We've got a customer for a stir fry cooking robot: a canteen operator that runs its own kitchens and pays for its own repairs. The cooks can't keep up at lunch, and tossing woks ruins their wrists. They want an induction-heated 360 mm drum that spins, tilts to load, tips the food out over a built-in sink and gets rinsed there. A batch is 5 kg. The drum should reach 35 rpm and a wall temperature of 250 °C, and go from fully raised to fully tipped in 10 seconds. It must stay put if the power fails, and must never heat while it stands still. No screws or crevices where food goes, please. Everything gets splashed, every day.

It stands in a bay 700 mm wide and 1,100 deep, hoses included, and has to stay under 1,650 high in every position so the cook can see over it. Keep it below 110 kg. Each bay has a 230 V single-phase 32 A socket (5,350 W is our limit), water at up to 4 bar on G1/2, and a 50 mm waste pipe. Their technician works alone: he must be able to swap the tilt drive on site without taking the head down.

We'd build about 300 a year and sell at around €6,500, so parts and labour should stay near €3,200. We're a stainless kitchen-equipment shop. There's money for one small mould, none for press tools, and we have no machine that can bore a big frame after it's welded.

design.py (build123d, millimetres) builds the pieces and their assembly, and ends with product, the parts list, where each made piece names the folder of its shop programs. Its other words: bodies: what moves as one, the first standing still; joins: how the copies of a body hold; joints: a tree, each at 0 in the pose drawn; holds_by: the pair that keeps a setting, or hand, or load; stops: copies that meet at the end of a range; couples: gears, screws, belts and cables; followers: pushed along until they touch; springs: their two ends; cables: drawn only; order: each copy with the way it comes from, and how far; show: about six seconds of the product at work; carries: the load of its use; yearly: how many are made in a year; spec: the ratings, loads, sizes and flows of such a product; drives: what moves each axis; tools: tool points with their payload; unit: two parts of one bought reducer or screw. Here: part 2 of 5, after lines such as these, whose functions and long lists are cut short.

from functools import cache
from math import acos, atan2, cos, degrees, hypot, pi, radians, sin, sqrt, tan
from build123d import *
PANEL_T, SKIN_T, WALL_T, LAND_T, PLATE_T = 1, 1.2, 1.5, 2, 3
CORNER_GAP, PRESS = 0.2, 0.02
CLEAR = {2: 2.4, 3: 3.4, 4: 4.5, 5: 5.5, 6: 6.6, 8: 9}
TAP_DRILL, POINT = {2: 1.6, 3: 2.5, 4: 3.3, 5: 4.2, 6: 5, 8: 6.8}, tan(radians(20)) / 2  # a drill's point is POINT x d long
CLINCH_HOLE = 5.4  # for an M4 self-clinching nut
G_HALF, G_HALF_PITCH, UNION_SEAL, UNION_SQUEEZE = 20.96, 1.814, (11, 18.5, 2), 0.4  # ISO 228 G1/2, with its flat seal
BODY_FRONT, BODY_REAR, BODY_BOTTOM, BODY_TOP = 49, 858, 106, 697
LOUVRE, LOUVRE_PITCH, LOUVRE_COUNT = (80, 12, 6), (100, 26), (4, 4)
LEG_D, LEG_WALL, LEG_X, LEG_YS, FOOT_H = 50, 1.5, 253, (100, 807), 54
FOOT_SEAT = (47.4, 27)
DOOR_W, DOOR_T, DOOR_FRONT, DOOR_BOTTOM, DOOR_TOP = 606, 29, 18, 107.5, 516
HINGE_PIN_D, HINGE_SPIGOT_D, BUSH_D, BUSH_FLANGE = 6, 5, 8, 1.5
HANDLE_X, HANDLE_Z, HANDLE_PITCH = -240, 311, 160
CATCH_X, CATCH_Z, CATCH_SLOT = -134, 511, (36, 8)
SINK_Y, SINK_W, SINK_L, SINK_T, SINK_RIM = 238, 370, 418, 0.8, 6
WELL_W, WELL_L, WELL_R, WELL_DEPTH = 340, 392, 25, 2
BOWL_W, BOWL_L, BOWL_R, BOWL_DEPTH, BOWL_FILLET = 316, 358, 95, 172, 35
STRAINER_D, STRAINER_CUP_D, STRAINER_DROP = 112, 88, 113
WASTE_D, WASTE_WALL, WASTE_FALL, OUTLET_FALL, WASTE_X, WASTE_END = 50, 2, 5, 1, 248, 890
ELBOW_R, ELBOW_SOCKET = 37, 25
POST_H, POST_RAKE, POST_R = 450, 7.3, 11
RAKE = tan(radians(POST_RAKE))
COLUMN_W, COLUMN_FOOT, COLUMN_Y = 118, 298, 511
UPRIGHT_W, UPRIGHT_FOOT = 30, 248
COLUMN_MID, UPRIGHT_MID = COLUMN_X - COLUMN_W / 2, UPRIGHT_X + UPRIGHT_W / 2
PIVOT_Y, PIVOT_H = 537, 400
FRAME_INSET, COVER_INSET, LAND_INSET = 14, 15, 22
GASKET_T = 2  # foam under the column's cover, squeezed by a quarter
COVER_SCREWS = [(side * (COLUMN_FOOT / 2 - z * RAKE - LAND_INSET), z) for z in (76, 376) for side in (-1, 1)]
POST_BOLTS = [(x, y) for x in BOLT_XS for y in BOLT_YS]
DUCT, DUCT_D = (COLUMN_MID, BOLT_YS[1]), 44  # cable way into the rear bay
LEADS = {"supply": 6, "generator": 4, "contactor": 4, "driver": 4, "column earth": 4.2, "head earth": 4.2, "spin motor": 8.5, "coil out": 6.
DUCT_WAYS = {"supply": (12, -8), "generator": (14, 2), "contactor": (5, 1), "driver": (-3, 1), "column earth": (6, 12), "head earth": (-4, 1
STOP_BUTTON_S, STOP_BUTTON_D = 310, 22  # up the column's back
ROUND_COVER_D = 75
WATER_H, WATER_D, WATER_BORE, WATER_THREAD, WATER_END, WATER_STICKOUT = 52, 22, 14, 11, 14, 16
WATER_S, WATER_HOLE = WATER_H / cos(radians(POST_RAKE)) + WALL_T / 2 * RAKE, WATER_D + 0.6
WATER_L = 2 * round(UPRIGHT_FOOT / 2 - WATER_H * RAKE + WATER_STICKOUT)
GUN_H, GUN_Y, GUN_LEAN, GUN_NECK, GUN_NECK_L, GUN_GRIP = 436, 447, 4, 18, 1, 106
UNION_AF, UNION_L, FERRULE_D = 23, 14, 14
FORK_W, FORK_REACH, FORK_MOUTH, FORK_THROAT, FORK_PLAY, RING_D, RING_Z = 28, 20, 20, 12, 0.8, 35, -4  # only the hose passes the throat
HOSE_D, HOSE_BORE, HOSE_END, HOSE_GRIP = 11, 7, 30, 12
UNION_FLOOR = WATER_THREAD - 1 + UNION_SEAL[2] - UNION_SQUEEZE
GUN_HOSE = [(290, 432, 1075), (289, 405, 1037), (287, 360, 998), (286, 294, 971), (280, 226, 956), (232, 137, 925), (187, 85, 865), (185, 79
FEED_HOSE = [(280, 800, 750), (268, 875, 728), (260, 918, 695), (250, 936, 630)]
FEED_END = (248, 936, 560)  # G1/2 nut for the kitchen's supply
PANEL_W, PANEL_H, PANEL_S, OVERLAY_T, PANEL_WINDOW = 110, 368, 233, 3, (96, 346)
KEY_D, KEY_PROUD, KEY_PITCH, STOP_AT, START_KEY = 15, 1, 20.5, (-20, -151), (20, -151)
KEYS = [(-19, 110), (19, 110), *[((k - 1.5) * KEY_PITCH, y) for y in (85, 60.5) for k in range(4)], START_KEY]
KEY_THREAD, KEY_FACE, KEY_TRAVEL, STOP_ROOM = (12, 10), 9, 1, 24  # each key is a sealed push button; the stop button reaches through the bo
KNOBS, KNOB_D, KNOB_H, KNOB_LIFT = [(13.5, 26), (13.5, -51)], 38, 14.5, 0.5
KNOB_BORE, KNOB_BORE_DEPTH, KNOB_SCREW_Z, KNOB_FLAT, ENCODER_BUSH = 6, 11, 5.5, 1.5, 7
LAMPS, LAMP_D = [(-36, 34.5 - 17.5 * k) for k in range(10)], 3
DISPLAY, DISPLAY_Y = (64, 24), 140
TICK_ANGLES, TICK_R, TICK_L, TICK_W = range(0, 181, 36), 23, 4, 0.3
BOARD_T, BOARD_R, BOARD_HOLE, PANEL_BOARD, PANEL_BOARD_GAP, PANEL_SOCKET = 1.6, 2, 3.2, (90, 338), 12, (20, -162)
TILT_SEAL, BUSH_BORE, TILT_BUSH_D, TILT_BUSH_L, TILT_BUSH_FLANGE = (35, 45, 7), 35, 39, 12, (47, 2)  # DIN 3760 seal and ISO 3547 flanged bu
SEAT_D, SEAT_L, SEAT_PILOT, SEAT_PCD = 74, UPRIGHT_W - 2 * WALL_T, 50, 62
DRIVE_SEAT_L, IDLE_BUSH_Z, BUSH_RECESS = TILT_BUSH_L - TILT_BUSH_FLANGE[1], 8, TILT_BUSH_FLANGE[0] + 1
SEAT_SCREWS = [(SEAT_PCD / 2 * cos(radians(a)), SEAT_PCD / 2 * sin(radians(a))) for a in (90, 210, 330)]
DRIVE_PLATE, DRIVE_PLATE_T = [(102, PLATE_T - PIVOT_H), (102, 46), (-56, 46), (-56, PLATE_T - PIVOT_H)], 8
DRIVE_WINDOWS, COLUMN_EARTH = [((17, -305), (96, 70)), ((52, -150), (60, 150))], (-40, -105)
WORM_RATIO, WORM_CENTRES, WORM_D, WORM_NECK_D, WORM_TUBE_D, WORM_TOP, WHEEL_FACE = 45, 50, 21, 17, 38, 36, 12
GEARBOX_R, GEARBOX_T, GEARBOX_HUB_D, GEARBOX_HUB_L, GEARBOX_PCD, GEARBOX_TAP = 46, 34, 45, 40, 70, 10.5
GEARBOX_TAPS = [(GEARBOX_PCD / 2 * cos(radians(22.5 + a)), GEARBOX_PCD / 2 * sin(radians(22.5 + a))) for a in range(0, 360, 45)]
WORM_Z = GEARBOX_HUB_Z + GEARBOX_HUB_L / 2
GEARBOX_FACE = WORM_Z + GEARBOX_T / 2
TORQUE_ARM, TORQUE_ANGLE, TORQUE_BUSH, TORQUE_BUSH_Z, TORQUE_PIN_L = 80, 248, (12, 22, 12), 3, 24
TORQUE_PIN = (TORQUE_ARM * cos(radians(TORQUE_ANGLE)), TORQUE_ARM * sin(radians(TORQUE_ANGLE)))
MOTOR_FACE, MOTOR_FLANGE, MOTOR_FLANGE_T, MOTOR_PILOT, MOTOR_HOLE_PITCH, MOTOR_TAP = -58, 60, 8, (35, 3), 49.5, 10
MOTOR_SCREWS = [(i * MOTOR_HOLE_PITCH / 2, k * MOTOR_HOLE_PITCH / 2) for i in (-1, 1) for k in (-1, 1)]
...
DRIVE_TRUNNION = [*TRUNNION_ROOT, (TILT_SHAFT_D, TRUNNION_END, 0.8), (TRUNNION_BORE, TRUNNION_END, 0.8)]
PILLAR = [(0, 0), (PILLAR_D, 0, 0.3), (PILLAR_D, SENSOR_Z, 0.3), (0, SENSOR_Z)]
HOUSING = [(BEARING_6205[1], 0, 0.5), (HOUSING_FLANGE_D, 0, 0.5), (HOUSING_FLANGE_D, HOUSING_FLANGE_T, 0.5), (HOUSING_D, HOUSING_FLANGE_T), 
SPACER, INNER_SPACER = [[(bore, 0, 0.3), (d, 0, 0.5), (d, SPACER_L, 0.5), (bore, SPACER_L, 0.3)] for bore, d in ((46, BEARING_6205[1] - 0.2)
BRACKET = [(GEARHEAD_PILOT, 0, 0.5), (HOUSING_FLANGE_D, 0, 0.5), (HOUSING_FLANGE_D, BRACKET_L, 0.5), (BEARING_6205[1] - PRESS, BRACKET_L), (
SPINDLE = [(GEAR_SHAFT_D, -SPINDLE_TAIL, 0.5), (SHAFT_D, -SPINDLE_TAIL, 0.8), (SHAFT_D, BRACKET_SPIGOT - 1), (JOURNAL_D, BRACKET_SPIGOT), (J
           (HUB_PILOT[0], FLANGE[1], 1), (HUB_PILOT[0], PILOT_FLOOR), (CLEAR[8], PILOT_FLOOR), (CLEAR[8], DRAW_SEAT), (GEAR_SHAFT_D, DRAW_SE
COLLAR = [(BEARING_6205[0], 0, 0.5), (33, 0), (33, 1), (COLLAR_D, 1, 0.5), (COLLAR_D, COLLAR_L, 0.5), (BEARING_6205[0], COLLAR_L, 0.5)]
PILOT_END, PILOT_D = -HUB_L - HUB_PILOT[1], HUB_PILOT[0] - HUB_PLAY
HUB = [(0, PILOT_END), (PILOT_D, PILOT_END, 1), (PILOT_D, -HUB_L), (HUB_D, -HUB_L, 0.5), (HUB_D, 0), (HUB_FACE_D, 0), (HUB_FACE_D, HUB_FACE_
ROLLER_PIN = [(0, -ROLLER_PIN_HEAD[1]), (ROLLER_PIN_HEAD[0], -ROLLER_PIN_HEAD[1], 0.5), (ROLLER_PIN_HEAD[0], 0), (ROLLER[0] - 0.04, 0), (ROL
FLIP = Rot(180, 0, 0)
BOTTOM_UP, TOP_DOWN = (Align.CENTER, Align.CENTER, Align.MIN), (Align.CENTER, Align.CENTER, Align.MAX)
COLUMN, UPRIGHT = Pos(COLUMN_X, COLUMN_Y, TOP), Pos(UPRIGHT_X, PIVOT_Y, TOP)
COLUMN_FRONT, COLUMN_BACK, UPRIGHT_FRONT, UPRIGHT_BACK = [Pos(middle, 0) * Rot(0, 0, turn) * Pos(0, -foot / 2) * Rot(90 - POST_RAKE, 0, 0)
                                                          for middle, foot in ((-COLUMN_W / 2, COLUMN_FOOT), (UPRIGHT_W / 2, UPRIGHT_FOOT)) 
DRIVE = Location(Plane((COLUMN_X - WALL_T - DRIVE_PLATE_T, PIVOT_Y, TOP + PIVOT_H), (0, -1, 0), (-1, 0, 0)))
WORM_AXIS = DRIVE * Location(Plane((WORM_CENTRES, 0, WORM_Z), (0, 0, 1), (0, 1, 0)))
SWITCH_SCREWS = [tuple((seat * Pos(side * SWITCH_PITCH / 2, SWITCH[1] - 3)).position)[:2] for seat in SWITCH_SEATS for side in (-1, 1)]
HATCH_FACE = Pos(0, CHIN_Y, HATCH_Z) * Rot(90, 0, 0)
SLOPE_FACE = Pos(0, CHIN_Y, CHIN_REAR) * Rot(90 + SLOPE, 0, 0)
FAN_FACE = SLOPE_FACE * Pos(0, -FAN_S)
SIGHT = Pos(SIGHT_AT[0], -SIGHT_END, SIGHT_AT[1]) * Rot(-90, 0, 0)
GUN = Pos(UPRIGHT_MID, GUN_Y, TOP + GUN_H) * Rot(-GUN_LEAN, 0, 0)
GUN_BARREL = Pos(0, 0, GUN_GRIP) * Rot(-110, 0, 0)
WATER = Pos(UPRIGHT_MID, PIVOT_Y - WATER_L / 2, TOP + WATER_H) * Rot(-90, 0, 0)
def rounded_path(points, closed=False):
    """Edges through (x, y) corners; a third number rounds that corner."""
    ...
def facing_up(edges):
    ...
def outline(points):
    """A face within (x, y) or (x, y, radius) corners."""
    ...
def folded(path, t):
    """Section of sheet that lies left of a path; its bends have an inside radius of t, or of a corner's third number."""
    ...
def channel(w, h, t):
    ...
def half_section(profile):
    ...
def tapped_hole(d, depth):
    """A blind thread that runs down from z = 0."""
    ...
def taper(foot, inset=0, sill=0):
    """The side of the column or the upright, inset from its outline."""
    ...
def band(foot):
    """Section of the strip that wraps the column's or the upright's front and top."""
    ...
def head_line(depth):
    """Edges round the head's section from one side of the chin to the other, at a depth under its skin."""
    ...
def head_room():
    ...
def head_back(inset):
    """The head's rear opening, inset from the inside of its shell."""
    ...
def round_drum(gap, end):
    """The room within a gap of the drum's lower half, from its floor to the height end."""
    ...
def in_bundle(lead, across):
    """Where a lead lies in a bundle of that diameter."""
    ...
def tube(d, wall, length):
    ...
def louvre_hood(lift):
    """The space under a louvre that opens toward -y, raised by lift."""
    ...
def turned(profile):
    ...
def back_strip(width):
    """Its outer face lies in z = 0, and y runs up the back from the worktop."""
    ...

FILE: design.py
def post_wall(foot, pivot, bore):
    """A flat wall inside a band, with the holes of a bearing seat."""
    with BuildPart() as wall:
        with BuildSketch():
            add(taper(foot, WALL_T))
            with Locations((pivot, PIVOT_H)):
                Circle(bore / 2, mode=Mode.SUBTRACT)
                with Locations(SEAT_SCREWS):
                    Circle(CLEAR[5] / 2, mode=Mode.SUBTRACT)
        extrude(amount=WALL_T)
    return wall.part


def make_column_wall():
    return post_wall(COLUMN_FOOT, PIVOT_Y - COLUMN_Y, TILT_SEAL[0] + 2)


def make_column_frame():
    with BuildPart() as frame:
        with BuildSketch():
            add(taper(COLUMN_FOOT, WALL_T))
            add(taper(COLUMN_FOOT, FRAME_INSET, FRAME_INSET), mode=Mode.SUBTRACT)
        extrude(amount=PLATE_T)
    return frame.part


def make_column_land():
    with BuildPart() as land:
        with BuildSketch():
            add(taper(COLUMN_FOOT, WALL_T + 1, PLATE_T + 1))
            add(taper(COLUMN_FOOT, LAND_INSET, LAND_INSET), mode=Mode.SUBTRACT)
            with Locations(COVER_SCREWS):
                Circle(8)
                Circle(CLINCH_HOLE / 2, mode=Mode.SUBTRACT)
        extrude(amount=LAND_T)
    return land.part


def make_column_cover():
    with BuildPart() as cover:
        with BuildSketch():
            add(taper(COLUMN_FOOT, COVER_INSET, COVER_INSET))
            with Locations(COVER_SCREWS):
                Circle(CLEAR[4] / 2, mode=Mode.SUBTRACT)
        extrude(amount=WALL_T)
    return cover.part


def make_cover_gasket():
    with BuildPart() as gasket:
        with BuildSketch():
            add(taper(COLUMN_FOOT, COVER_INSET, COVER_INSET))
            add(taper(COLUMN_FOOT, LAND_INSET, LAND_INSET), mode=Mode.SUBTRACT)
            with Locations(COVER_SCREWS):
                Circle(6)
                Circle(CLEAR[4] / 2, mode=Mode.SUBTRACT)
        extrude(amount=-GASKET_T)
    return gasket.part


def post_base(width, foot, middle, bolts, left_wall=WALL_T):
    with BuildPart() as base:
        with Locations(((left_wall - WALL_T) / 2, 0)):
            Box(width - left_wall - WALL_T, foot - 2 * (WALL_T / cos(radians(POST_RAKE)) + PLATE_T * RAKE), PLATE_T, align=BOTTOM_UP)
        with Locations([(x - middle[0], y - middle[1]) for x, y in bolts]):
            Hole(CLEAR[8] / 2)
    return base.part


def make_column_base():
    with BuildPart() as base:
        add(post_base(COLUMN_W, COLUMN_FOOT, (COLUMN_MID, COLUMN_Y), POST_BOLTS[:4], PLATE_T))
        with Locations((0, DUCT[1] - COLUMN_Y)):
            Hole(DUCT_D / 2)
    return base.part


def make_drive_plate():
    with BuildPart() as plate:
        with BuildSketch():
            add(outline([(x, y, 6 * (y > 0)) for x, y in DRIVE_PLATE]))
            for middle, size in DRIVE_WINDOWS:
                with Locations(middle):
                    RectangleRounded(*size, 10, mode=Mode.SUBTRACT)
        extrude(amount=-DRIVE_PLATE_T)
        Hole(SEAT_PILOT / 2 + 0.1)
        with Locations(SEAT_SCREWS):
            Hole(CLEAR[5] / 2)
        with Locations(*PILLARS, CLAMP_POST):
            Hole(6 / 2)
        with Locations(TORQUE_PIN):
            Hole((TORQUE_BUSH[0] + PRESS) / 2)
        with Locations(COLUMN_EARTH):
            Hole(4 / 2)
        with Locations(STANDOFFS):
            Hole(STANDOFF_D / 2)
    return plate.part


def make_upright_band():
    with BuildPart() as wrap:
        extrude(Plane.YZ * band(UPRIGHT_FOOT), UPRIGHT_W)
        with BuildSketch(UPRIGHT_FRONT * Pos(0, WATER_S)):
            Circle(WATER_HOLE / 2)
        extrude(amount=-WALL_T, mode=Mode.SUBTRACT)
    return wrap.part


def make_upright_back():
    with BuildPart() as back:
        extrude(back_strip(UPRIGHT_W), -WALL_T)
        with Locations((0, WATER_S)):
            Hole(WATER_HOLE / 2)
    return back.part


def make_upright_inner_wall():
    return post_wall(UPRIGHT_FOOT, 0, SEAT_PILOT + 0.2)


def make_upright_outer_wall():
    return post_wall(UPRIGHT_FOOT, 0, BUSH_RECESS + 2)


def make_upright_base():
    return post_base(UPRIGHT_W, UPRIGHT_FOOT, (UPRIGHT_MID, PIVOT_Y), POST_BOLTS[4:])


def make_round_cover():
    with BuildPart() as cover:
        Cylinder(ROUND_COVER_D / 2, WALL_T, align=BOTTOM_UP)
        with Locations(SEAT_SCREWS):
            Hole(CLEAR[5] / 2)
    return cover.part


def make_water_pipe():
    return turned(WATER_PIPE)


def upright_front(z):
    """How far behind the gun's axis the upright's front lies, at the gun's height z."""
    face = (GUN.inverse() * UPRIGHT * Pos(0, GUN_H * RAKE - UPRIGHT_FOOT / 2, GUN_H)).position
    return face.Y + (z - face.Z) * tan(radians(POST_RAKE - GUN_LEAN))


def keyhole(d):
    """A flared mouth lets the hose in at any height; the union then drops into the round, and can't pass the throat."""
    half = [(FORK_THROAT / 2, 0), (FORK_THROAT / 2, -d / 2 - 1), (FORK_MOUTH / 2, -FORK_REACH)]
    return outline([*half, *[(-x, y) for x, y in half[::-1]]]) + Face(Wire.make_circle((d + FORK_PLAY) / 2))


def make_gun_holder():
    """The union's nut stands on its shelf, and its tab lies on the upright's front."""
    shelf, tab = -GUN_NECK_L - UNION_L, 24
    with BuildPart() as holder:
        extrude(Plane.YZ * folded([(upright_front(shelf - tab), shelf - tab), (upright_front(shelf), shelf), (-FORK_REACH, shelf)], PLATE_T), FORK_W / 2, both=True)
        with BuildSketch(Plane.XY.offset(shelf)):
            add(keyhole(FERRULE_D))
        extrude(amount=-PLATE_T, mode=Mode.SUBTRACT)
    return holder.part


def make_gun_ring():
    """Keeps the gun upright by the top of the union's nut."""
    with BuildPart() as ring:
        with BuildSketch():
            Circle(RING_D / 2)
            with Locations((0, -FORK_REACH)):
                Rectangle(FORK_W, FORK_REACH + upright_front(RING_Z), align=(Align.CENTER, Align.MIN))
            add(keyhole(UNION_AF / cos(pi / 6)), mode=Mode.SUBTRACT)
        extrude(amount=LAND_T)
    return ring.part


# Control panel

def make_panel_overlay(ticks=True):
    with BuildPart() as overlay:
        with BuildSketch():
            RectangleRounded(PANEL_W, PANEL_H, 6)
            with Locations((0, DISPLAY_Y)):
                RectangleRounded(*DISPLAY, 2, mode=Mode.SUBTRACT)
            with Locations(KNOBS):
                Circle(ENCODER_BUSH / 2 + 0.2, mode=Mode.SUBTRACT)
            with Locations(*KEYS):
                Circle(KEY_THREAD[0] / 2 + 0.1, mode=Mode.SUBTRACT)
            with Locations(STOP_AT):
                Circle(STOP_BUTTON_D / 2 + 0.2, mode=Mode.SUBTRACT)
            with Locations(LAMPS):
                Circle(LAMP_D / 2, mode=Mode.SUBTRACT)
        extrude(amount=OVERLAY_T)
        if ticks:
            with BuildSketch(Plane.XY.offset(OVERLAY_T)):
                with Locations([Pos(*KNOBS[1]) * Rot(0, 0, a) * Pos(TICK_R, 0) for a in TICK_ANGLES]):
                    Rectangle(TICK_L, TICK_W)
            extrude(amount=-TICK_W, mode=Mode.SUBTRACT)
    return overlay.part


def make_display_lens():
    with BuildPart() as lens:
        with BuildSketch():
            RectangleRounded(DISPLAY[0] - 0.1, DISPLAY[1] - 0.1, 2)
        extrude(amount=OVERLAY_T)
    return lens.part


def make_knob():
    with BuildPart() as knob:
        revolve(half_section(KNOB), Axis.Z)
        with Locations(Pos(0, 0, KNOB_SCREW_Z) * Rot(90, 0, 0)):
            Cylinder(4 / 2, KNOB_D, align=BOTTOM_UP, mode=Mode.SUBTRACT)
    return knob.part


def circuit_board(size):
    with BuildPart() as board:
        with BuildSketch():
            RectangleRounded(*size, BOARD_R)
        extrude(amount=BOARD_T)
    return board.part


def make_panel_board():
    with BuildPart() as board:
        add(circuit_board(PANEL_BOARD))
        with Locations(KNOBS), GridLocations(0, 11.2, 1, 2):
            Hole(2.6 / 2)  # for the lugs of an EC11 encoder
        with Locations(STOP_AT):
            Hole(STOP_ROOM / 2)
    return board.part


def make_control_board():
    with BuildPart() as board:
        add(circuit_board(CONTROL_BOARD))
        with Locations(CONTROL_HOLES):
            Hole(BOARD_HOLE / 2)
    return board.part


# Tilt axis

def bush_seat(profile):
    with BuildPart() as seat:
        revolve(half_section(profile), Axis.Z)
        with Locations(SEAT_SCREWS):
            Hole(5 / 2)
    return seat.part

def make_bearing_seat():
    return bush_seat(SEAT)


def make_drive_seat():
    return bush_seat(DRIVE_SEAT)


def make_thrust_washer():
    return tube(TRUNNION_D + 2, (TRUNNION_D + 2 - TILT_SEAL[0] - 0.4) / 2, WASHER_T)


def make_idle_trunnion():
    return turned(IDLE_TRUNNION)


def make_drive_trunnion():
    width, _, length = TILT_KEY
    with BuildPart() as trunnion:
        revolve(half_section(DRIVE_TRUNNION), Axis.Z)
        with Locations((0, 0, DRIVE_SEAT_Z + CIRCLIP_Z)):
            add(tube(BUSH_BORE, (BUSH_BORE - CIRCLIP_GROOVE) / 2, CIRCLIP_T + 0.1), mode=Mode.SUBTRACT)
        with BuildSketch(Plane.YZ.offset(BUSH_BORE / 2 - TILT_KEY_DEPTH)):
            with Locations((0, DRIVE_SEAT_Z + TILT_KEY_Z + length / 2)):
                SlotOverall(2 * length, width, rotation=90)
        extrude(amount=width, mode=Mode.SUBTRACT)
    return trunnion.part


def make_limit_cam():
    """Its lobe passes under either limit switch, so that no overrun can crush one."""
    x, y = CAM_R * cos(radians(CAM_FLANK)), CAM_R * sin(radians(CAM_FLANK))
    with BuildPart() as cam:
        with BuildSketch():
            add(outline([(0, 0), (x, -y), (CAM_R**2 / x, 0), (x, y)]))
            Circle(CAM_R + CAM_LIFT, mode=Mode.INTERSECT)
            Circle(CAM_R)
            Rectangle(DOG_R, DOG_W, align=(Align.MAX, Align.CENTER))
            Circle(BUSH_BORE / 2 + 0.1, mode=Mode.SUBTRACT)
            Rectangle(KEYWAY_TO, TILT_KEY[0] + 0.1, align=(Align.MIN, Align.CENTER), mode=Mode.SUBTRACT)
        extrude(amount=CAM_T)
    return cam.part


def make_sensor_plate():
    with BuildPart() as plate:
        with BuildSketch():
            Circle(SENSOR_PLATE_D / 2)
            for x, y in PILLARS:
                SlotCenterPoint((x / 2, y / 2), (x, y), 18)
        extrude(amount=SENSOR_PLATE_T)
        Hole(SENSOR_PLATE_BORE / 2)
        with Locations(PILLARS):
            Hole(CLEAR[6] / 2)
        with Locations(SENSOR_SCREWS):
            Hole(3 / 2)
        with Locations(SWITCH_SCREWS):
            Hole(2 / 2)
    return plate.part


def make_pillar():
    with BuildPart() as pillar:
        revolve(half_section(PILLAR), Axis.Z)
        with Locations(FLIP, Pos(0, 0, SENSOR_Z)):
            add(tapped_hole(*PILLAR_TAP), mode=Mode.SUBTRACT)
        with Locations(Pos(0, 0, SENSOR_Z / 2) * Rot(0, 90, 0)):
            Hole(TOMMY_D / 2)
    return pillar.part


# Head

def make_head_shell():
    skin = [Face.extrude(Pos(0, 0, BACK_Z) * edge, (0, 0, FACE_Z - BACK_Z)) for edge in head_line(0)]
    side = outline([(CHIN_Y, CHIN_FRONT), (LIP_Y, FACE_Z), (2 * HEAD_R, FACE_Z), (2 * HEAD_R, BACK_Z), (HEEL_Y, BACK_Z), (CHIN_Y, CHIN_REAR)])
    envelope = Solid.extrude(Plane.YZ.offset(-2 * HEAD_R) * side, (4 * HEAD_R, 0, 0))
    trimmed = Shell([face for strip in skin for face in (strip & envelope).faces()])
    crown = trimmed.faces().sort_by(Axis.Y)[-1]
    with BuildPart() as shell:
        add(Solid.thicken(trimmed, -SKIN_T if crown.normal_at().Y > 0 else SKIN_T))
        Cylinder(TRUNNION_SPIGOT_D / 2 + 0.1, 3 * HEAD_R, rotation=(0, 90, 0), mode=Mode.SUBTRACT)
    return shell.part


def make_head_front():
    """Face, chin and rear slope, folded from one blank that fits inside the shell."""
    path = [(LIP_Y + 10, FACE_Z), (LIP_Y, FACE_Z), (CHIN_Y, CHIN_FRONT), (CHIN_Y, CHIN_REAR), (HEEL_Y, BACK_Z)]
    room = Solid.extrude(Pos(0, 0, BACK_Z - 1) * head_room(), (0, 0, FACE_Z - BACK_Z))
    slope = SLOPE_FACE * outline([(-HEAD_R, -10), (HEAD_R, -10), (HEAD_R, -SLOPE_L), (-HEAD_R, -SLOPE_L)])
    with BuildPart() as front:
        extrude(Plane.YZ * folded(path, SKIN_T), CHIN_HALF - SKIN_T, both=True)
        extrude((slope & room).face(), SKIN_T, dir=Plane(SLOPE_FACE).z_dir * -1)
        with BuildSketch(Plane.XY.offset(FACE_Z)):
            add(head_room())
            with Locations((0, LIP_Y + 2 * SKIN_T)):
                Rectangle(3 * HEAD_R, HEAD_R, align=(Align.CENTER, Align.MAX), mode=Mode.SUBTRACT)
        extrude(amount=-SKIN_T)
        with BuildSketch(Plane.XY.offset(FACE_Z)):
            with Locations((0, AXIS_Y)):
                Circle(MOUTH_RING_R + 0.1)
                with Locations((0, ROCKER_PIVOT[1])), GridLocations(2 * ROCKER_X, 0, 2, 1):
                    Circle(CLEAR[6] / 2)
        with BuildSketch(HATCH_FACE):
            RectangleRounded(*HATCH, 2)
        with BuildSketch(SLOPE_FACE):
            with Locations(DRAIN_AT):
                Circle(DRAIN_HOSE[0] / 2)
            with Locations((0, -WEEP_S)):
                Circle(WEEP_D / 2)
        with BuildSketch(FAN_FACE):
            Circle(FAN_HOLE / 2)
            with Locations(FAN_SCREWS):
                Circle(CLEAR[4] / 2)
        extrude(amount=-SKIN_T, mode=Mode.SUBTRACT)
    return front.part


def make_mouth_ring():
    return tube(2 * MOUTH_RING_R, SKIN_T, MOUTH_RING[1] - MOUTH_RING[0])


def crown(r, drop):
    """A half round on two straight sides."""
    return facing_up([*rounded_path([(-r, 0), (-r, -drop), (r, -drop), (r, 0)]), Edge.make_three_point_arc((r, 0), (0, r), (-r, 0))])


def make_bulkhead():
    """Shields motor, gearhead and wiring from the drum; the fan's air passes under it."""
    r, bend = HEAD_INNER - 0.1, 2 * PANEL_T
    with BuildPart() as bulkhead:
        with BuildSketch():
            add(crown(r, BULKHEAD_DROP - bend - PANEL_T))
            Circle(HOUSING_FLANGE_D / 2 + 2, mode=Mode.SUBTRACT)
            with Locations((0, -AXIS_Y)):
                with GridLocations(2 * HEAD_INNER, 0, 2, 1):
                    Rectangle(2 * (CRADLE_T + CORNER_GAP), 2 * (ARM_HALF + CORNER_GAP), mode=Mode.SUBTRACT)
                with Locations((LEAD_X, 0)):
                    Circle(LEAD_HOLE / 2, mode=Mode.SUBTRACT)
            with Locations(PYROMETER_AT, TURN_SENSOR_AT):
                Circle(PYROMETER_D / 2 + 0.25, mode=Mode.SUBTRACT)
        extrude(amount=PANEL_T)
        extrude(Plane.YZ * folded([(10 - BULKHEAD_DROP, PANEL_T), (-BULKHEAD_DROP, PANEL_T), (-BULKHEAD_DROP, -BULKHEAD_FLANGE)], PANEL_T), r - 10, both=True)
    return bulkhead.part


def make_lead_guard():
    """Stands between the drum and the leads, from the trunnion to the bulkhead."""
    with BuildPart() as guard:
        extrude(Plane.XZ * folded(LEAD_GUARD, PANEL_T), LEAD_GUARD_W / 2, both=True)
    return guard.part


def make_hatch_land():
    with BuildPart() as land:
        with BuildSketch():
            RectangleRounded(HATCH[0] + HATCH_LAND, HATCH[1] + HATCH_LAND, 3)
            RectangleRounded(HATCH[0] - 2 * HATCH_LAND, HATCH[1] - 2 * HATCH_LAND, 8, mode=Mode.SUBTRACT)
            with Locations(HATCH_SCREWS):
                Circle(CLINCH_HOLE / 2, mode=Mode.SUBTRACT)
        extrude(amount=-LAND_T)
    return land.part


def make_chin_cover():
    with BuildPart() as cover:
        with BuildSketch():
            RectangleRounded(HATCH[0] - 2 * HATCH_GAP, HATCH[1] - 2 * HATCH_GAP, 2)
            with Locations(HATCH_SCREWS):
                Circle(CLEAR[4] / 2, mode=Mode.SUBTRACT)
        extrude(amount=-SKIN_T)
    return cover.part


def make_chin_hook():
    """Hooks the cover's rear edge behind its land."""
    with BuildPart() as hook:
        extrude(Plane.YZ * folded([(20, 0), (0, 0), (-7, -7)], SKIN_T), 60, both=True)
    return hook.part


def make_back_land():
    with BuildPart() as land:
        with BuildSketch():
            add(head_back(0))
            add(head_back(BACK_LAND), mode=Mode.SUBTRACT)
            with Locations(BACK_SCREWS):
                Circle(CLINCH_HOLE / 2, mode=Mode.SUBTRACT)
        extrude(amount=LAND_T)
    return land.part


def make_back_cover():
    """Its inner face lies in z = 0."""
    with BuildPart() as cover:
        with BuildSketch():
            with Locations((0, AXIS_Y)):
                add(crown(*BACK_COVER))
            with Locations(BACK_SCREWS):
                Circle(CLEAR[4] / 2, mode=Mode.SUBTRACT)
        extrude(amount=SKIN_T)
        with Locations((0, VENT_Y)), GridLocations(*LOUVRE_PITCH, *VENT_COUNT):
            add(louvre_hood(SKIN_T))
            add(louvre_hood(0), mode=Mode.SUBTRACT)
    return cover.part


def make_cradle():
    arms = Pos(0, 0, BEAM_REAR) * Plane.XZ.location * channel(2 * HEAD_INNER, ARM_END - BEAM_REAR, CRADLE_T)
    flanges = Pos(0, AXIS_Y, BEAM_Z) * Plane.YZ.location * Rot(0, 0, 180) * channel(2 * BEAM_HALF, BEAM_FLANGE + CRADLE_T, CRADLE_T)
    with BuildPart() as cradle:
        extrude(arms, ARM_HALF, both=True)
        extrude(flanges, BEAM_SPAN, both=True)
        Cylinder(TRUNNION_SPIGOT_D / 2 + 0.1, 3 * HEAD_R, rotation=(0, 90, 0), mode=Mode.SUBTRACT)
        with Locations((0, AXIS_Y, BEAM_Z)):
            Hole(BEARING_6205[1] / 2 + 0.2)
            with Locations(HOUSING_SCREWS):
                Hole(CLEAR[6] / 2)
            with Locations(HEAD_EARTH):
                Hole(4 / 2)
            with Locations(STRIP_SCREWS):
                Hole(3 / 2)
            with Locations((LEAD_X, -AXIS_Y)):
                Hole(HEAD_GLAND_D / 2 + 0.25)
    return cradle.part


def make_motor_bracket():
    with BuildPart() as bracket:
        revolve(half_section(BRACKET), Axis.Z)
        with Locations(GEARHEAD_SCREWS):
            Hole(6 / 2)
        with Locations(HOUSING_SCREWS):
            Hole(CLEAR[6] / 2)
    return bracket.part


def make_spindle_housing():
    with BuildPart() as housing:
        revolve(half_section(HOUSING), Axis.Z)
        with Locations(HOUSING_SCREWS):
            Hole(6 / 2)
    return housing.part


def make_bearing_spacer():
    return turned(SPACER)


def make_inner_spacer():
    return turned(INNER_SPACER)


def make_spindle():
    with BuildPart() as spindle:
        revolve(half_section(SPINDLE), Axis.Z)
        with Locations(DOWEL_AT):
            Hole((DOWEL[0] - PRESS) / 2)
        with BuildSketch(Plane.YZ):
            with Locations((0, -SPINDLE_TAIL)):
                SlotOverall(2 * SPINDLE_SLOT_L, SPIN_KEY[0], rotation=90)
        extrude(amount=BEARING_6205[0], mode=Mode.SUBTRACT)
    return spindle.part


def make_collar():
    with BuildPart() as collar:
        revolve(half_section(COLLAR), Axis.Z)
        with Locations(Pos(0, 0, COLLAR_SCREW) * Rot(0, 90, 0)):
            Cylinder(6 / 2, BEARING_6205[0], align=BOTTOM_UP, mode=Mode.SUBTRACT)
    return collar.part


def make_rocker():
    """About the drum's axis, as it stands on the right."""
    with BuildPart() as rocker:
        with BuildSketch():
            for end, width in ((ROLLER_AT, ROLLER_ARM), (HEEL_AT, HEEL_ARM), (SPRING_AT, HEEL_ARM)):
                SlotCenterPoint((Vector(end) + Vector(ROCKER_PIVOT)) / 2, end, width)
            with Locations(ROCKER_PIVOT):
                Circle(ROCKER_BUSH[3] / 2 + 2)
        extrude(amount=ROCKER_T / 2, both=True)
        for middle, d in ((ROCKER_PIVOT, ROCKER_BUSH[1]), (ROLLER_AT, CLEAR[6]), (SPRING_AT, SPRING_HOLE)):
            with Locations(middle):
                Hole(d / 2)
    return rocker.part


def make_roller_pin():
    """Serves as a rocker's pivot and as a roller's axle; a spanner holds it by two flats."""
    d, high, across = ROLLER_PIN_HEAD
    with BuildPart() as pin:
        revolve(half_section(ROLLER_PIN), Axis.Z)
        with Locations((0, 0, ROLLER_PIN_L)):
            add(tapped_hole(*ROLLER_TAP), mode=Mode.SUBTRACT)
        with Locations((0, 0, ROLLER_PIN_FLAT - high)), GridLocations(0, across + d, 1, 2):
            Box(d, d, high, align=TOP_DOWN, mode=Mode.SUBTRACT)
    return pin.part


def make_coil_bracket():
    """The right one. Its shelf's top lies in y = 0, and a tongue under the bulkhead's flange gives it its height."""
    (inner, rear), (edge, _) = SHELF_EDGE
    front, tongue, outer = FACE_Z - SKIN_T - CORNER_GAP, BULKHEAD_Z - BULKHEAD_FLANGE + PANEL_T, HEAD_INNER - 10
    with BuildPart() as bracket:
        extrude(Pos(0, 0, rear) * folded([(edge, -WALL_T), (HEAD_INNER, -WALL_T), (HEAD_INNER, COIL_BRACKET_TAB)], WALL_T), front - rear)
        extrude(Plane.XZ * outline([*SHELF_EDGE, (outer, 0), (outer, tongue), (inner, tongue)]), WALL_T)
        with BuildSketch(Plane.XZ):
            with Locations([(x, z) for x, z in FORMER_SCREWS if x > 0]):
                Circle(CLINCH_HOLE / 2)
        extrude(amount=WALL_T, mode=Mode.SUBTRACT)
    return bracket.part


def make_left_coil_bracket():
    with BuildPart() as bracket:
        add(make_coil_bracket())
        mirror(about=Plane.YZ, mode=Mode.REPLACE)
    return bracket.part


def make_coil_former(tapped=True):
    """A dish on a flat flange, with a rib to wind the coil round, a drain within it, and a sight tube for the limiter."""
    eye, rib, draft = Plane.XZ.offset(DRAIN_END).shift_origin((0, -DRAIN_END, EYE_Z)), 2, 1
    side = [FORMER_REAR, (FORMER_HALF, FORMER_WAIST), (FORMER_HALF, FORMER_FRONT)]
    with BuildPart() as core:
        with BuildSketch(eye):
            SlotOverall(COIL_EYE[0] - 3, COIL_EYE[1] - 3)
        extrude(amount=-60, taper=-draft)
        with BuildSketch(eye):
            SlotOverall(COIL_EYE[0] - 3 - rib, COIL_EYE[1] - 3 - rib)
        extrude(amount=-60, taper=draft, mode=Mode.SUBTRACT)
        add(round_drum(COIL_TOP, FORMER_FRONT), mode=Mode.INTERSECT)
    with BuildPart() as former:
        add(round_drum(COIL_GAP, FORMER_FRONT))
        split(bisect_by=Plane.XZ.offset(FORMER_DROP))
        extrude(Plane.XZ.offset(FORMER_DROP - FORMER_T) * outline([*side, *[(-x, z) for x, z in side[::-1]]]), FORMER_T)
        add(core.part)
        with BuildSketch(eye):
            Circle(DRAIN_D / 2)
        extrude(amount=-40, taper=-draft / 2)
        with BuildSketch(SIGHT):
            Circle(SIGHT_D / 2)
        extrude(amount=60, taper=-draft)
        add(round_drum(FORMER_GAP, FORMER_FRONT), mode=Mode.SUBTRACT)
        with BuildSketch(SIGHT):
            Circle(SIGHT_BORE / 2 - 0.6)
        extrude(amount=60, taper=-draft / 2, mode=Mode.SUBTRACT)
        if tapped:
            with Locations(SIGHT):
                Cylinder(SIGHT_BORE / 2, 60, align=BOTTOM_UP, mode=Mode.SUBTRACT)
                Cylinder(PYROMETER_D / 2, SIGHT_TAP, align=BOTTOM_UP, mode=Mode.SUBTRACT)
            with Locations(SIGHT * Pos(0, 0, PURGE_Z) * Rot(-90, 0, 0)):
                Cylinder(PURGE_D / 2, SIGHT_D, align=BOTTOM_UP, mode=Mode.SUBTRACT)
        with BuildSketch(eye):
            Circle(DRAIN_BORE / 2)
        extrude(amount=-40, taper=-draft / 2, mode=Mode.SUBTRACT)
        with BuildSketch(Plane.XZ.offset(FORMER_DROP)):
            with Locations(FORMER_SCREWS):
                Circle(CLEAR[4] / 2)
        extrude(amount=-FORMER_T, mode=Mode.SUBTRACT)
    return former.part


# Drum

DRUM_PATH = [(HUB_FACE_D / 2 + 0.1, DRUM_BACK), (DRUM_R + DRUM_T, DRUM_BACK, DRUM_CORNER), (DRUM_R + DRUM_T, DRUM_TOP - DRUM_T, LIP_R), (RIM_HOLE_R, DRUM_TOP - DRUM_T)]
RIM_PATH = [(RIM_R, RIM_BOTTOM), (RIM_R, RIM_SHOULDER, LIP_R), (RIM_HOLE_R + 3, DRUM_TOP, LIP_R), (RIM_HOLE_R + CORNER_GAP, DRUM_TOP)]


def make_drum():
    with BuildPart() as drum:
        revolve(Plane.XZ * folded(DRUM_PATH, DRUM_T), Axis.Z)
    return drum.part


def make_drum_rim():
    with BuildPart() as rim:
        revolve(Plane.XZ * folded(RIM_PATH, DRUM_T), Axis.Z)
    return rim.part


def make_stirrer():
    """A bow that stands on the drum's wall at x = 0, with a low tail round the corner."""
    height, length = STIRRER
    inner, centre = height - STIRRER_BAR, (-DRUM_CORNER, CORNER_Z - STIRRER_Z)
    with BuildPart() as stirrer:
        with BuildSketch():
            with Locations(centre):
                Circle(DRUM_CORNER)
                Circle(DRUM_CORNER - STIRRER_TAIL, mode=Mode.SUBTRACT)
                add(outline([(0, 0), (DRUM_R, 0), (DRUM_R, -DRUM_R * tan(radians(STIRRER_TAIL_ANGLE)))]), mode=Mode.INTERSECT)
            Rectangle(STIRRER_TAIL, -centre[1], align=Align.MAX)
            add(outline([(0, 0), (-height, 0, 20), (-height, length, 6), (0, length), (0, length - STIRRER_BAR), (-inner, length - STIRRER_BAR, 6), (-inner, STIRRER_BAR, 6), (0, STIRRER_BAR)]))
        extrude(amount=STIRRER_T / 2, both=True)
    return stirrer.part


def make_hub_plate():
    """Carries the drum's floor out to its corner; it is plug welded through its holes."""
    with BuildPart() as plate:
        with BuildSketch():
            Circle(HUB_PLATE_D / 2)
            Circle(HUB_D / 2 + 0.1, mode=Mode.SUBTRACT)
            with PolarLocations(HUB_PLATE_D / 3, NOTCHES):
                Circle(PLUG_WELD_D / 2, mode=Mode.SUBTRACT)
            with PolarLocations(HUB_PLATE_D / 2, NOTCHES, 180 / NOTCHES):
                RectangleRounded(2 * NOTCH[0], NOTCH[1], 3, mode=Mode.SUBTRACT)
        extrude(amount=HUB_PLATE_T)
    return plate.part


def make_drum_hub():
    """Its face is welded all round into the drum's floor, and no hole goes through it."""
    d, depth = DOWEL_HOLE
    with BuildPart() as hub:
        revolve(half_section(HUB), Axis.Z)
        with Locations(Pos(0, 0, PILOT_END) * FLIP):
            add(tapped_hole(*HUB_TAP), mode=Mode.SUBTRACT)
        with Locations((*DOWEL_AT, -HUB_L)):
            add(turned([(0, 0), (d, 0), (d, depth), (0, depth + POINT * d)]), mode=Mode.SUBTRACT)
    return hub.part


# Standard parts

SOCKET = {2: 1.5, 3: 2.5, 4: 3, 5: 4, 6: 5, 8: 6}


def with_socket(profile, top, across, depth):
    with BuildPart() as screw:
        revolve(half_section(profile), Axis.Z)
        with BuildSketch(Plane.XY.offset(top)):
            RegularPolygon(across / 2, 6, major_radius=False)
        extrude(amount=-depth, mode=Mode.SUBTRACT)
    return screw.part


@cache
def cap_screw(d, length):
    head = {2: 3.8, 3: 5.5, 4: 7, 5: 8.5, 6: 10, 8: 13}[d]
    return with_socket([(0, -length), (d, -length, d / 10), (d, 0), (head, 0), (head, d, d / 10), (0, d)], d, SOCKET[d], d / 2)


@cache
def button_screw(d, length):
    head, high = 1.9 * d if d < 6 else 10.5, 0.55 * d
    dome = [(head, 0), (head, 0.15 * high), (0.88 * head, 0.45 * high), (0.68 * head, 0.78 * high), (0.42 * head, high)]
    return with_socket([(0, -length), (d, -length, d / 10), (d, 0), *dome, (0, high)], high, 0.6 * d, 0.6 * high)


@cache
def set_screw(d, length):
    return with_socket([(0, -length), (d, -length, d / 10), (d, 0), (0, 0)], 0, d / 2, d / 2)


def make_flange_bolt():
    with BuildPart() as bolt:
        revolve(half_section([(0, -16), (8, -16, 0.8), (8, 0), (17, 0), (17, 1.2), (13, 2.5), (0, 2.5)]), Axis.Z)
        with BuildSketch():
            RegularPolygon(13 / 2, 6, major_radius=False)
        extrude(amount=8)
    return bolt.part


def make_lock_nut():
    with BuildPart() as lock:
        add(nut(4, 7, 3.2))
        add(turned([(4, 0), (6.6, 0), (6.6, 5, 0.5), (4, 5)]))
    return lock.part


@cache
def nut(d, across, high):
    with BuildPart() as hexagon:
        with BuildSketch():
            RegularPolygon(across / 2, 6, major_radius=False)
            Circle(d / 2, mode=Mode.SUBTRACT)
        extrude(amount=high)
    return hexagon.part


def make_clinch_nut():
    return turned([(4, -0.9), (CLINCH_HOLE, -0.9), (CLINCH_HOLE, 0), (7.9, 0), (7.9, 2), (4, 2)])


@cache
def rod(d, length):
    return turned([(0, 0), (d, 0, d / 20), (d, length, d / 20), (0, length)])


@cache
def inner_ring(bearing):
    bore, _, width, shoulder = bearing
    return tube(shoulder, (shoulder - bore) / 2, width)


@cache
def outer_ring(bearing):
    _, d, width, shoulder = bearing
    return turned([(shoulder + 0.2, 0.3), (d - 7, 0.3), (d - 7, 0), (d, 0), (d, width), (d - 7, width), (d - 7, width - 0.3), (shoulder + 0.2, width - 0.3)])


def washer(size):
    bore, d, t = size
    return tube(d, (d - bore) / 2, t)


def flanged_bush(bore, d, length, flange_d, flange_t):
    """Its flange is uppermost, and it is drawn as pressed in."""
    return turned([(bore + 0.05, 0, 0.3), (d, 0, 0.5), (d, length - flange_t), (flange_d, length - flange_t), (flange_d, length), (bore + 0.05, length, 0.3)])


def lip_seal(size):
    bore, d, width = size
    return turned([(bore + 2, 0), (d + 0.25, 0, 0.4), (d + 0.25, width), (d - 3, width), (d - 3, 1.5), (bore + 4, 1.5), (bore + 3, width - 1), (bore, width - 2), (bore, width - 3)])


def parallel_key(size):
    width, height, length = size
    with BuildPart() as key:
        with BuildSketch(Plane.YZ):
            SlotOverall(length, width, rotation=90)
        extrude(amount=height)
    return key.part


def make_tilt_key():
    """Its outer end is square."""
    width, height, length = TILT_KEY
    with BuildPart() as key:
        add(parallel_key(TILT_KEY))
        Box(height, width, length / 2, align=(Align.MIN, Align.CENTER, Align.MIN))
    return key.part


def make_circlip():
    r = CIRCLIP_GROOVE / 2 + 3.9
    with BuildPart() as clip:
        with BuildSketch():
            Circle(r)
            with Locations((-r, 0)):
                RectangleRounded(5, 13, 1.5)
            Circle(CIRCLIP_GROOVE / 2, mode=Mode.SUBTRACT)
            with Locations((-r, 0)):
                Rectangle(12, 2, mode=Mode.SUBTRACT)
        extrude(amount=CIRCLIP_T)
    return clip.part

def make_roller_spring():
    r = (SPRING_D - SPRING_WIRE) / 2
    x = SPRING_AT[0] - SPRING_HOLE / 2 - sqrt((r - SPRING_WIRE / 2) ** 2 - (ROCKER_T / 2) ** 2) + 0.1
    with BuildPart() as spring:
        with Locations(Rot(0, 90, 0) * Pos(0, 0, r - x)):
            add(tube(SPRING_D + 0.1, SPRING_WIRE + 0.1, 2 * (x - r)))
        for side in (-1, 1):
            hook = Wire([Edge.make_line((side * (x - 2 * r), 0, r), (side * x, 0, r)), Edge.make_three_point_arc((side * x, 0, r), (side * (x + r), 0, 0), (side * x, 0, -r))])
            with BuildSketch(Plane(hook @ 0, z_dir=hook % 0)):
                Circle(SPRING_WIRE / 2)
            sweep(path=hook)
    return spring.part


# Bought fittings

def make_foot():
    bore = FOOT_SEAT[0] + 0.08
    return turned([(0, 0), (32, 0, 5), (34, FOOT_H - 8), (LEG_D + 3, FOOT_H - 8, 2), (LEG_D + 3, FOOT_H, 1), (bore, FOOT_H), (bore, FOOT_H + 25, 1), (0, FOOT_H + 25)])


def make_hinge_bush():
    barb = BUSH_FLANGE + PANEL_T
    return turned([(HINGE_PIN_D, 0), (11, 0), (11, BUSH_FLANGE), (BUSH_D - 0.1, BUSH_FLANGE), (BUSH_D - 0.1, barb), (BUSH_D + 0.7, barb), (BUSH_D - 0.6, 9), (HINGE_PIN_D, 9)])


def make_handle():
    half, high, bar = HANDLE_PITCH / 2, 28, 5
    bow = outline([(-half - 6, 0), (-half + 6, 0), (-half + 8, 11, 4), (-half + 20, high - bar, 12), (half - 20, high - bar, 12), (half - 8, 11, 4), (half - 6, 0), (half + 6, 0), (half + 5, 9, 6), (half - 16, high, 16), (-half + 16, high, 16), (-half - 5, 9, 6)])
    with BuildPart() as handle:
        extrude(Plane.YZ * bow, 7, both=True)
        with GridLocations(0, HANDLE_PITCH, 1, 2):
            Cylinder(4 / 2, 8, align=BOTTOM_UP, mode=Mode.SUBTRACT)
    return handle.part


def make_catch():
    width, height = CATCH_SLOT
    reach = BODY_FRONT + PANEL_T - DOOR_FRONT - DOOR_T
    with BuildPart() as catch:
        Box(width + 4, height + 3, reach, align=TOP_DOWN)
        extrude(Plane.XZ * outline([(-width / 2, 0), (width / 2, 0), (width / 2, PANEL_T), (width / 2 + 0.4, PANEL_T), (width / 2 - 1, 12), (1 - width / 2, 12), (-width / 2 - 0.4, PANEL_T), (-width / 2, PANEL_T)]), height / 2 - 0.05, both=True)
    return catch.part


def sink_body(skin):
    """The sink's hollow, or with a skin the room that its sheet takes."""
    with BuildPart() as body:
        with BuildSketch(Plane.XY.offset(-WELL_DEPTH - skin)):
            RectangleRounded(BOWL_W + 2 * skin, BOWL_L + 2 * skin, BOWL_R + skin)
        extrude(amount=WELL_DEPTH - BOWL_DEPTH, taper=2)
        fillet(body.edges().group_by(Axis.Z)[0], BOWL_FILLET + skin)
        with BuildSketch(Plane.XY.offset(-WELL_DEPTH - skin)):
            RectangleRounded(WELL_W - 8 + 2 * skin, WELL_L - 8 + 2 * skin, WELL_R - 4 + skin)
        with BuildSketch(Plane.XY.offset(SINK_RIM - skin)):
            RectangleRounded(WELL_W + 2 * skin, WELL_L + 2 * skin, WELL_R + skin)
        loft(ruled=True)
    return body.part


def make_sink():
    with BuildPart() as sink:
        with BuildSketch():
            RectangleRounded(SINK_W, SINK_L, 8)
        extrude(amount=SINK_RIM)
        fillet(sink.edges().group_by(Axis.Z)[-1], 2)
        with BuildSketch():
            RectangleRounded(SINK_W - 4, SINK_L - 4, 6)
        extrude(amount=SINK_RIM - SINK_T, mode=Mode.SUBTRACT)
        add(sink_body(SINK_T))
        add(sink_body(0), mode=Mode.SUBTRACT)
        Hole(STRAINER_CUP_D / 2 + 1, 2 * BOWL_DEPTH)
    return sink.part


def make_strainer():
    cup, bore = STRAINER_CUP_D, WASTE_D - 2 * WASTE_WALL
    profile = [(0, -38), (bore, -38), (bore, -STRAINER_DROP), (WASTE_D, -STRAINER_DROP), (WASTE_D, -42), (cup, -24), (cup, 0), (STRAINER_D, 0), (STRAINER_D - 3, 1.5), (cup - 3, 1.5), (cup - 8, -2), (cup - 8, -20), (cup - 16, -28), (bore, -36.5), (10, -36.5), (8, -30), (0, -30)]
    with BuildPart() as strainer:
        revolve(half_section(profile), Axis.Z)
        with BuildSketch(Plane.XY.offset(-40)):
            with PolarLocations(14, 6):
                SlotOverall(14, 9)
        extrude(amount=5, mode=Mode.SUBTRACT)
    return strainer.part


def elbow(fall):
    """Its sockets open toward +z and, with a fall, toward +x."""
    reach = ELBOW_R * tan(radians(45 - fall / 2))
    bend = Plane.XZ * Wire(rounded_path([(0, reach), (0, 0, ELBOW_R), (reach * cos(radians(fall)), -reach * sin(radians(fall)))]))
    with BuildPart() as fitting:
        with BuildSketch(Plane.XY.offset(reach)):
            Circle(WASTE_D / 2 + 1)
            Circle(WASTE_D / 2 - WASTE_WALL, mode=Mode.SUBTRACT)
        sweep(path=bend)
        with Locations([Rot(0, turn, 0) * Pos(0, 0, reach) for turn in (0, 90 + fall)]):
            add(tube(WASTE_D + 5, 2.48, ELBOW_SOCKET))
    return fitting.part


def make_swivel_nut():
    """G1/2 union nut with its ferrule; the mouth faces +z."""
    with BuildPart() as swivel:
        with BuildSketch():
            RegularPolygon(UNION_AF / 2, 6, major_radius=False)
        extrude(amount=-HOSE_END)
        revolve(half_section([(0, 0), (0, -HOSE_END), (FERRULE_D, -HOSE_END, 1.2), (FERRULE_D, -UNION_L), (UNION_AF + 4, -UNION_L, 2.2), (UNION_AF + 4, 0)]), Axis.Z, mode=Mode.INTERSECT)
        Hole(G_HALF / 2, WATER_THREAD - 1)
        Hole(UNION_SEAL[1] / 2 + 0.5, UNION_FLOOR)
        Hole(HOSE_BORE / 2)
        with Locations((0, 0, -HOSE_END)):
            Cylinder(HOSE_D / 2, HOSE_GRIP, align=BOTTOM_UP, mode=Mode.SUBTRACT)
    return swivel.part


def hose(first, points, last):
    """A braided hose between the swivel nuts that stand at first and last."""
    tails = [[(place * Pos(0, 0, z - HOSE_END)).position for z in (HOSE_GRIP, -3)] for place in (first, last)]
    bow = Edge.make_spline([tails[0][1], *points, tails[1][1]], tangents=[Plane(first).z_dir * -1, Plane(last).z_dir], scale=False)
    with BuildPart() as line:
        with BuildSketch(first * Pos(0, 0, HOSE_GRIP - HOSE_END)):
            Circle(HOSE_D / 2)
            Circle(HOSE_BORE / 2, mode=Mode.SUBTRACT)
        sweep(path=Wire([Edge.make_line(*tails[0]), bow, Edge.make_line(*tails[1][::-1])]))
    return line.part


GUN_HOSE_ENDS = (GUN * Pos(0, 0, -GUN_NECK_L), WATER * Pos(0, 0, WATER_THREAD - 1))
FEED_HOSE_ENDS = (WATER * Pos(0, 0, WATER_L - WATER_THREAD + 1) * FLIP, Pos(FEED_END) * FLIP)


def make_gun_hose():
    return hose(GUN_HOSE_ENDS[0], GUN_HOSE, GUN_HOSE_ENDS[1])


def make_feed_hose():
    return hose(FEED_HOSE_ENDS[0], FEED_HOSE, FEED_HOSE_ENDS[1])


def make_spray_gun():
    neck, grip = GUN_NECK_L, GUN_GRIP
    with BuildPart() as gun:
        revolve(half_section([(0, 1 - neck - WATER_THREAD), (G_HALF, 1 - neck - WATER_THREAD, 1), (G_HALF, -neck), (GUN_NECK, -neck), (GUN_NECK, 0), (23, 0, 1), (22, grip), (0, grip)]), Axis.Z)
        with Locations([Pos(0, -21, z) * Rot(0, 90, 0) for z in (22, 44, 66, 86)]):
            Cylinder(13, 30, mode=Mode.SUBTRACT)  # finger grooves
        with Locations(GUN_BARREL):
            add(turned([(0, -15), (14, -15, 1.5), (16, -11), (25, -9, 2), (24, 30), (28, 34), (28, 54, 3), (0, 54)]))
        Cylinder(HOSE_BORE / 2, 2 * grip, mode=Mode.SUBTRACT)
        with Locations(GUN_BARREL * Pos(0, 0, -HOSE_BORE)):
            Cylinder(HOSE_BORE / 2 + 1, 70, align=BOTTOM_UP, mode=Mode.SUBTRACT)
    return gun.part


def make_grommet():
    through = PLATE_T + SKIN_T + WALL_T + 2
    with BuildPart() as grommet:
        revolve(half_section([(0, -through), (DUCT_D + 0.6, -through, 0.8), (DUCT_D + 0.6, 0), (DUCT_D + 5, 0), (DUCT_D + 5, 2, 1), (0, 2)]), Axis.Z)
        for lead, middle in DUCT_WAYS.items():
            with Locations(middle):
                Hole(LEADS[lead] / 2 + 0.1)
    return grommet.part


def open_grommet(hole):
    """For sheet that lies from z = 0 to its thickness."""
    return turned([(hole - 6, -2, 1), (hole + 5, -2, 1), (hole + 5, 0), (hole, 0), (hole, PANEL_T), (hole + 1.5, PANEL_T), (hole - 1, PANEL_T + 2), (hole - 6, PANEL_T + 2, 1)])


def make_trunnion_sleeve():
    bore, d, low, high = TRUNNION_BORE - 2 * SLEEVE_T, TRUNNION_BORE - 0.1, -TRUNNION_SPIGOT_L, TRUNNION_END
    flare = TRUNNION_BORE + 2 * SLEEVE_FLARE
    return turned([(bore, low - SLEEVE_OUT, 0.5), (d, low - SLEEVE_OUT), (flare, low), (d, low + 0.8), (d, high - 0.8), (flare, high), (bore, high, 0.8)])


def make_torque_bush():
    bore, d, length = TORQUE_BUSH
    return washer((0.97 * bore, 1.03 * d, length))


def make_harness_clamp():
    loop = BUNDLE_D / 2 + CLAMP_T
    with BuildPart() as clamp:
        with BuildSketch(Plane.XZ):
            with Locations((-CLAMP_REACH, loop)):
                Circle(loop)
                Circle(BUNDLE_D / 2, mode=Mode.SUBTRACT)
            with Locations((-CLAMP_REACH + 2, 0)):
                Rectangle(CLAMP_REACH + 4, CLAMP_T, align=Align.MIN)
        extrude(amount=PILLAR_D / 2, both=True)
        Hole(CLEAR[6] / 2)
    return clamp.part


def make_gland():
    return turned([(CORD_D, -10), (GLAND_D, -10), (GLAND_D, 0), (33, 0), (33, 7), (29, 7), (29, 28, 4), (CORD_D, 28)])


def make_head_gland():
    """Its insert grips each lead by itself; the thread points to +z."""
    with BuildPart() as gland:
        revolve(half_section([(0, -28), (35, -28, 4), (35, 0), (HEAD_GLAND_D, 0), (HEAD_GLAND_D, 11), (0, 11)]), Axis.Z)
        add(nut(HEAD_GLAND_D, 36, -6))
        for lead in BUNDLE:
            with Locations(in_bundle(lead, GLAND_BUNDLE_D)[::-1]):
                Hole(LEADS[lead] / 2 + 0.1)
    return gland.part


def make_blanket():
    drop = FORMER_DROP - COIL_BRACKET_TAB - 1
    with BuildPart() as blanket:
        with BuildSketch(Plane.XY.offset(BULKHEAD_Z + PANEL_T)):
            add(crown(HEAD_INNER, drop))
            add(crown(HEAD_INNER - BLANKET_T, drop), mode=Mode.SUBTRACT)
        extrude(amount=FACE_Z - BULKHEAD_Z - 4)
        with Locations((0, ARM_HALF - AXIS_Y + 1, ARM_END + 1)):
            Box(3 * HEAD_R, HEAD_R, HEAD_R, align=(Align.CENTER, Align.MAX, Align.MAX), mode=Mode.SUBTRACT)
    return blanket.part


def make_drain_hose():
    way_out = Pos(0, -AXIS_Y) * SLOPE_FACE * Pos(DRAIN_AT)
    first, last = [(0, y - DRAIN_END, EYE_Z) for y in (DRAIN_GRIP, -1)], [(way_out * Pos(0, 0, z)).position for z in (-6, 0)]
    bow = Edge.make_spline([first[1], *DRAIN_BOW, last[0]], tangents=[(0, -1, 0), Plane(way_out).z_dir], scale=False)
    with BuildPart() as line:
        with BuildSketch(Plane(first[0], z_dir=(0, -1, 0))):
            Circle(DRAIN_HOSE[0] / 2)
            Circle(DRAIN_HOSE[1] / 2, mode=Mode.SUBTRACT)
        sweep(path=Wire([Edge.make_line(*first), bow, Edge.make_line(*last)]))
    return line.part


def make_plug():
    return turned([(0, 0), (CORD_D + 8, 0), (40, 25), (62, 40), (62, 110, 2), (57, 110), (57, 150, 1), (0, 150)])



def along_worm(profile):
    return DRIVE.inverse() * WORM_AXIS * turned(profile)


def make_gearbox_case():
    throat, back = WORM_CENTRES - WORM_D / 2, WORM_Z - GEARBOX_T / 2
    with BuildPart() as case:
        revolve(half_section([(0, back), (2 * GEARBOX_R, back, 2), (2 * GEARBOX_R, GEARBOX_FACE, 2), (0, GEARBOX_FACE)]), Axis.Z)
        add(along_worm([(0, MOTOR_FACE), (WORM_TUBE_D, MOTOR_FACE), (WORM_TUBE_D, WORM_TOP + 4, 3), (0, WORM_TOP + 4)]))
        with BuildSketch(DRIVE.inverse() * WORM_AXIS * Pos(0, 0, MOTOR_FACE)):
            RectangleRounded(MOTOR_FLANGE, MOTOR_FLANGE, 4)
            with Locations(MOTOR_SCREWS):
                Circle(5 / 2, mode=Mode.SUBTRACT)
        extrude(amount=MOTOR_TAP)
        with BuildSketch(Plane.XY.offset(back + 0.5)):
            SlotCenterPoint(Vector(TORQUE_PIN) * 0.75, TORQUE_PIN, TORQUE_BUSH[1] + 6)
        extrude(amount=-4.5)
        with Locations((*TORQUE_PIN, TORQUE_BUSH_Z)):
            Cylinder(TORQUE_BUSH[1] / 2 + 4, TORQUE_BUSH[2], align=BOTTOM_UP)
            Hole(TORQUE_BUSH[1] / 2)
        with Locations((0, 0, WORM_Z)):
            Cylinder(throat + 3, WHEEL_FACE + 0.6, mode=Mode.SUBTRACT)
            Hole(GEARBOX_HUB_D / 2 + 0.05)
        add(along_worm([(0, MOTOR_FACE), (MOTOR_PILOT[0], MOTOR_FACE), (MOTOR_PILOT[0], MOTOR_FACE + MOTOR_PILOT[1] + 0.5), (WORM_NECK_D + 0.1, MOTOR_FACE + MOTOR_PILOT[1] + 0.5), (WORM_NECK_D + 0.1, -WORM_D - 0.1),
                        (WORM_D + 2, -WORM_D - 0.1), (WORM_D + 2, WORM_D + 0.1), (WORM_NECK_D + 0.1, WORM_D + 0.1), (WORM_NECK_D + 0.1, WORM_TOP + 0.5), (0, WORM_TOP + 0.5)]), mode=Mode.SUBTRACT)
        with Locations((0, 0, GEARBOX_FACE)), Locations(GEARBOX_TAPS):
            Cylinder(8 / 2, GEARBOX_TAP, align=TOP_DOWN, mode=Mode.SUBTRACT)
    return case.part


def make_worm_wheel():
    """The gearbox's hollow shaft with its throated wheel; the teeth are left out"""
    with BuildPart() as wheel:
        Cylinder(WORM_CENTRES - WORM_D / 2 + 2, WHEEL_FACE)
        Torus(WORM_CENTRES, WORM_D / 2 + 0.3, mode=Mode.SUBTRACT)
        revolve(half_section([(0, -GEARBOX_HUB_L / 2), (GEARBOX_HUB_D, -GEARBOX_HUB_L / 2, 0.5), (GEARBOX_HUB_D, GEARBOX_HUB_L / 2, 0.5), (0, GEARBOX_HUB_L / 2)]), Axis.Z)
        Hole(BUSH_BORE / 2)
        Box(KEYWAY_TO, TILT_KEY[0], GEARBOX_HUB_L, align=(Align.MIN, Align.CENTER, Align.CENTER), mode=Mode.SUBTRACT)
    return wheel.part


def make_worm():
    """The gearbox's input, bored for the motor's flatted shaft; the thread is left out"""
    foot = MOTOR_FACE + MOTOR_PILOT[1] + 1
    with BuildPart() as worm:
        revolve(half_section([(0, foot), (WORM_NECK_D, foot), (WORM_NECK_D, -WORM_D), (WORM_D, -WORM_D), (WORM_D, WORM_D), (WORM_NECK_D, WORM_D), (WORM_NECK_D, WORM_TOP), (0, WORM_TOP)]), Axis.Z)
        with Locations((0, 0, MOTOR_FACE)):
            add(flatted_shaft(MOTOR_SHAFT_D + PRESS, 0, MOTOR_SHAFT_L + 1, MOTOR_FLAT + PRESS, MOTOR_FLAT_FROM + 1), mode=Mode.SUBTRACT)
    return worm.part


def make_tilt_motor():
    with BuildPart() as motor:
        with BuildSketch():
            RectangleRounded(MOTOR_FLANGE, MOTOR_FLANGE, 4)
            with Locations(MOTOR_SCREWS):
                Circle(CLEAR[5] / 2, mode=Mode.SUBTRACT)
        extrude(amount=-MOTOR_FLANGE_T)
        revolve(half_section([(0, -MOTOR_L), (54, -MOTOR_L, 3), (54, -58), (56, -58), (56, 0), (MOTOR_PILOT[0] - 0.05, 0), (MOTOR_PILOT[0] - 0.05, MOTOR_PILOT[1]), (29, MOTOR_PILOT[1]), (29, 0), (0, 0)]), Axis.Z)
        Hole(MOTOR_SHAFT_D / 2 + 0.05, 15)
    return motor.part


def flatted_shaft(d, low, high, flat, flat_from):
    with BuildPart() as shaft:
        revolve(half_section([(0, low), (d, low), (d, high, 0.4), (0, high)]), Axis.Z)
        with Locations((flat, 0, flat_from)):
            Box(d, d, high, align=(Align.MIN, Align.CENTER, Align.MIN), mode=Mode.SUBTRACT)
    return shaft.part


def make_tilt_motor_shaft():
    return flatted_shaft(MOTOR_SHAFT_D, -15, MOTOR_SHAFT_L, MOTOR_FLAT, MOTOR_FLAT_FROM)


def make_spin_motor():
    with BuildPart() as motor:
        with BuildSketch():
            RectangleRounded(GEARHEAD, GEARHEAD, 7)
        extrude(amount=-GEARHEAD_L)
        revolve(half_section([(0, -120), (84, -120, 4), (84, -GEARHEAD_L), (GEARHEAD_PILOT - PRESS, -GEARHEAD_L), (GEARHEAD_PILOT - PRESS, PLATE_T), (0, PLATE_T)]), Axis.Z)
        with Locations(GEARHEAD_SCREWS):
            Hole(CLEAR[6] / 2)
        Hole(GEAR_SHAFT_D / 2 + 0.05, 20)
    return motor.part


def make_spin_motor_shaft():
    with BuildPart() as shaft:
        revolve(half_section([(0, -20), (GEAR_SHAFT_D - 0.02, -20), (GEAR_SHAFT_D - 0.02, GEAR_SHAFT_L, 0.5), (0, GEAR_SHAFT_L)]), Axis.Z)
        with Locations((GEAR_SHAFT_D / 2 - 3, 0, BRACKET_L + CRADLE_T - SPINDLE_TAIL + SPINDLE_SLOT_L - SPIN_KEY[2] / 2 - 0.5)):
            add(parallel_key(SPIN_KEY))
    return shaft.part
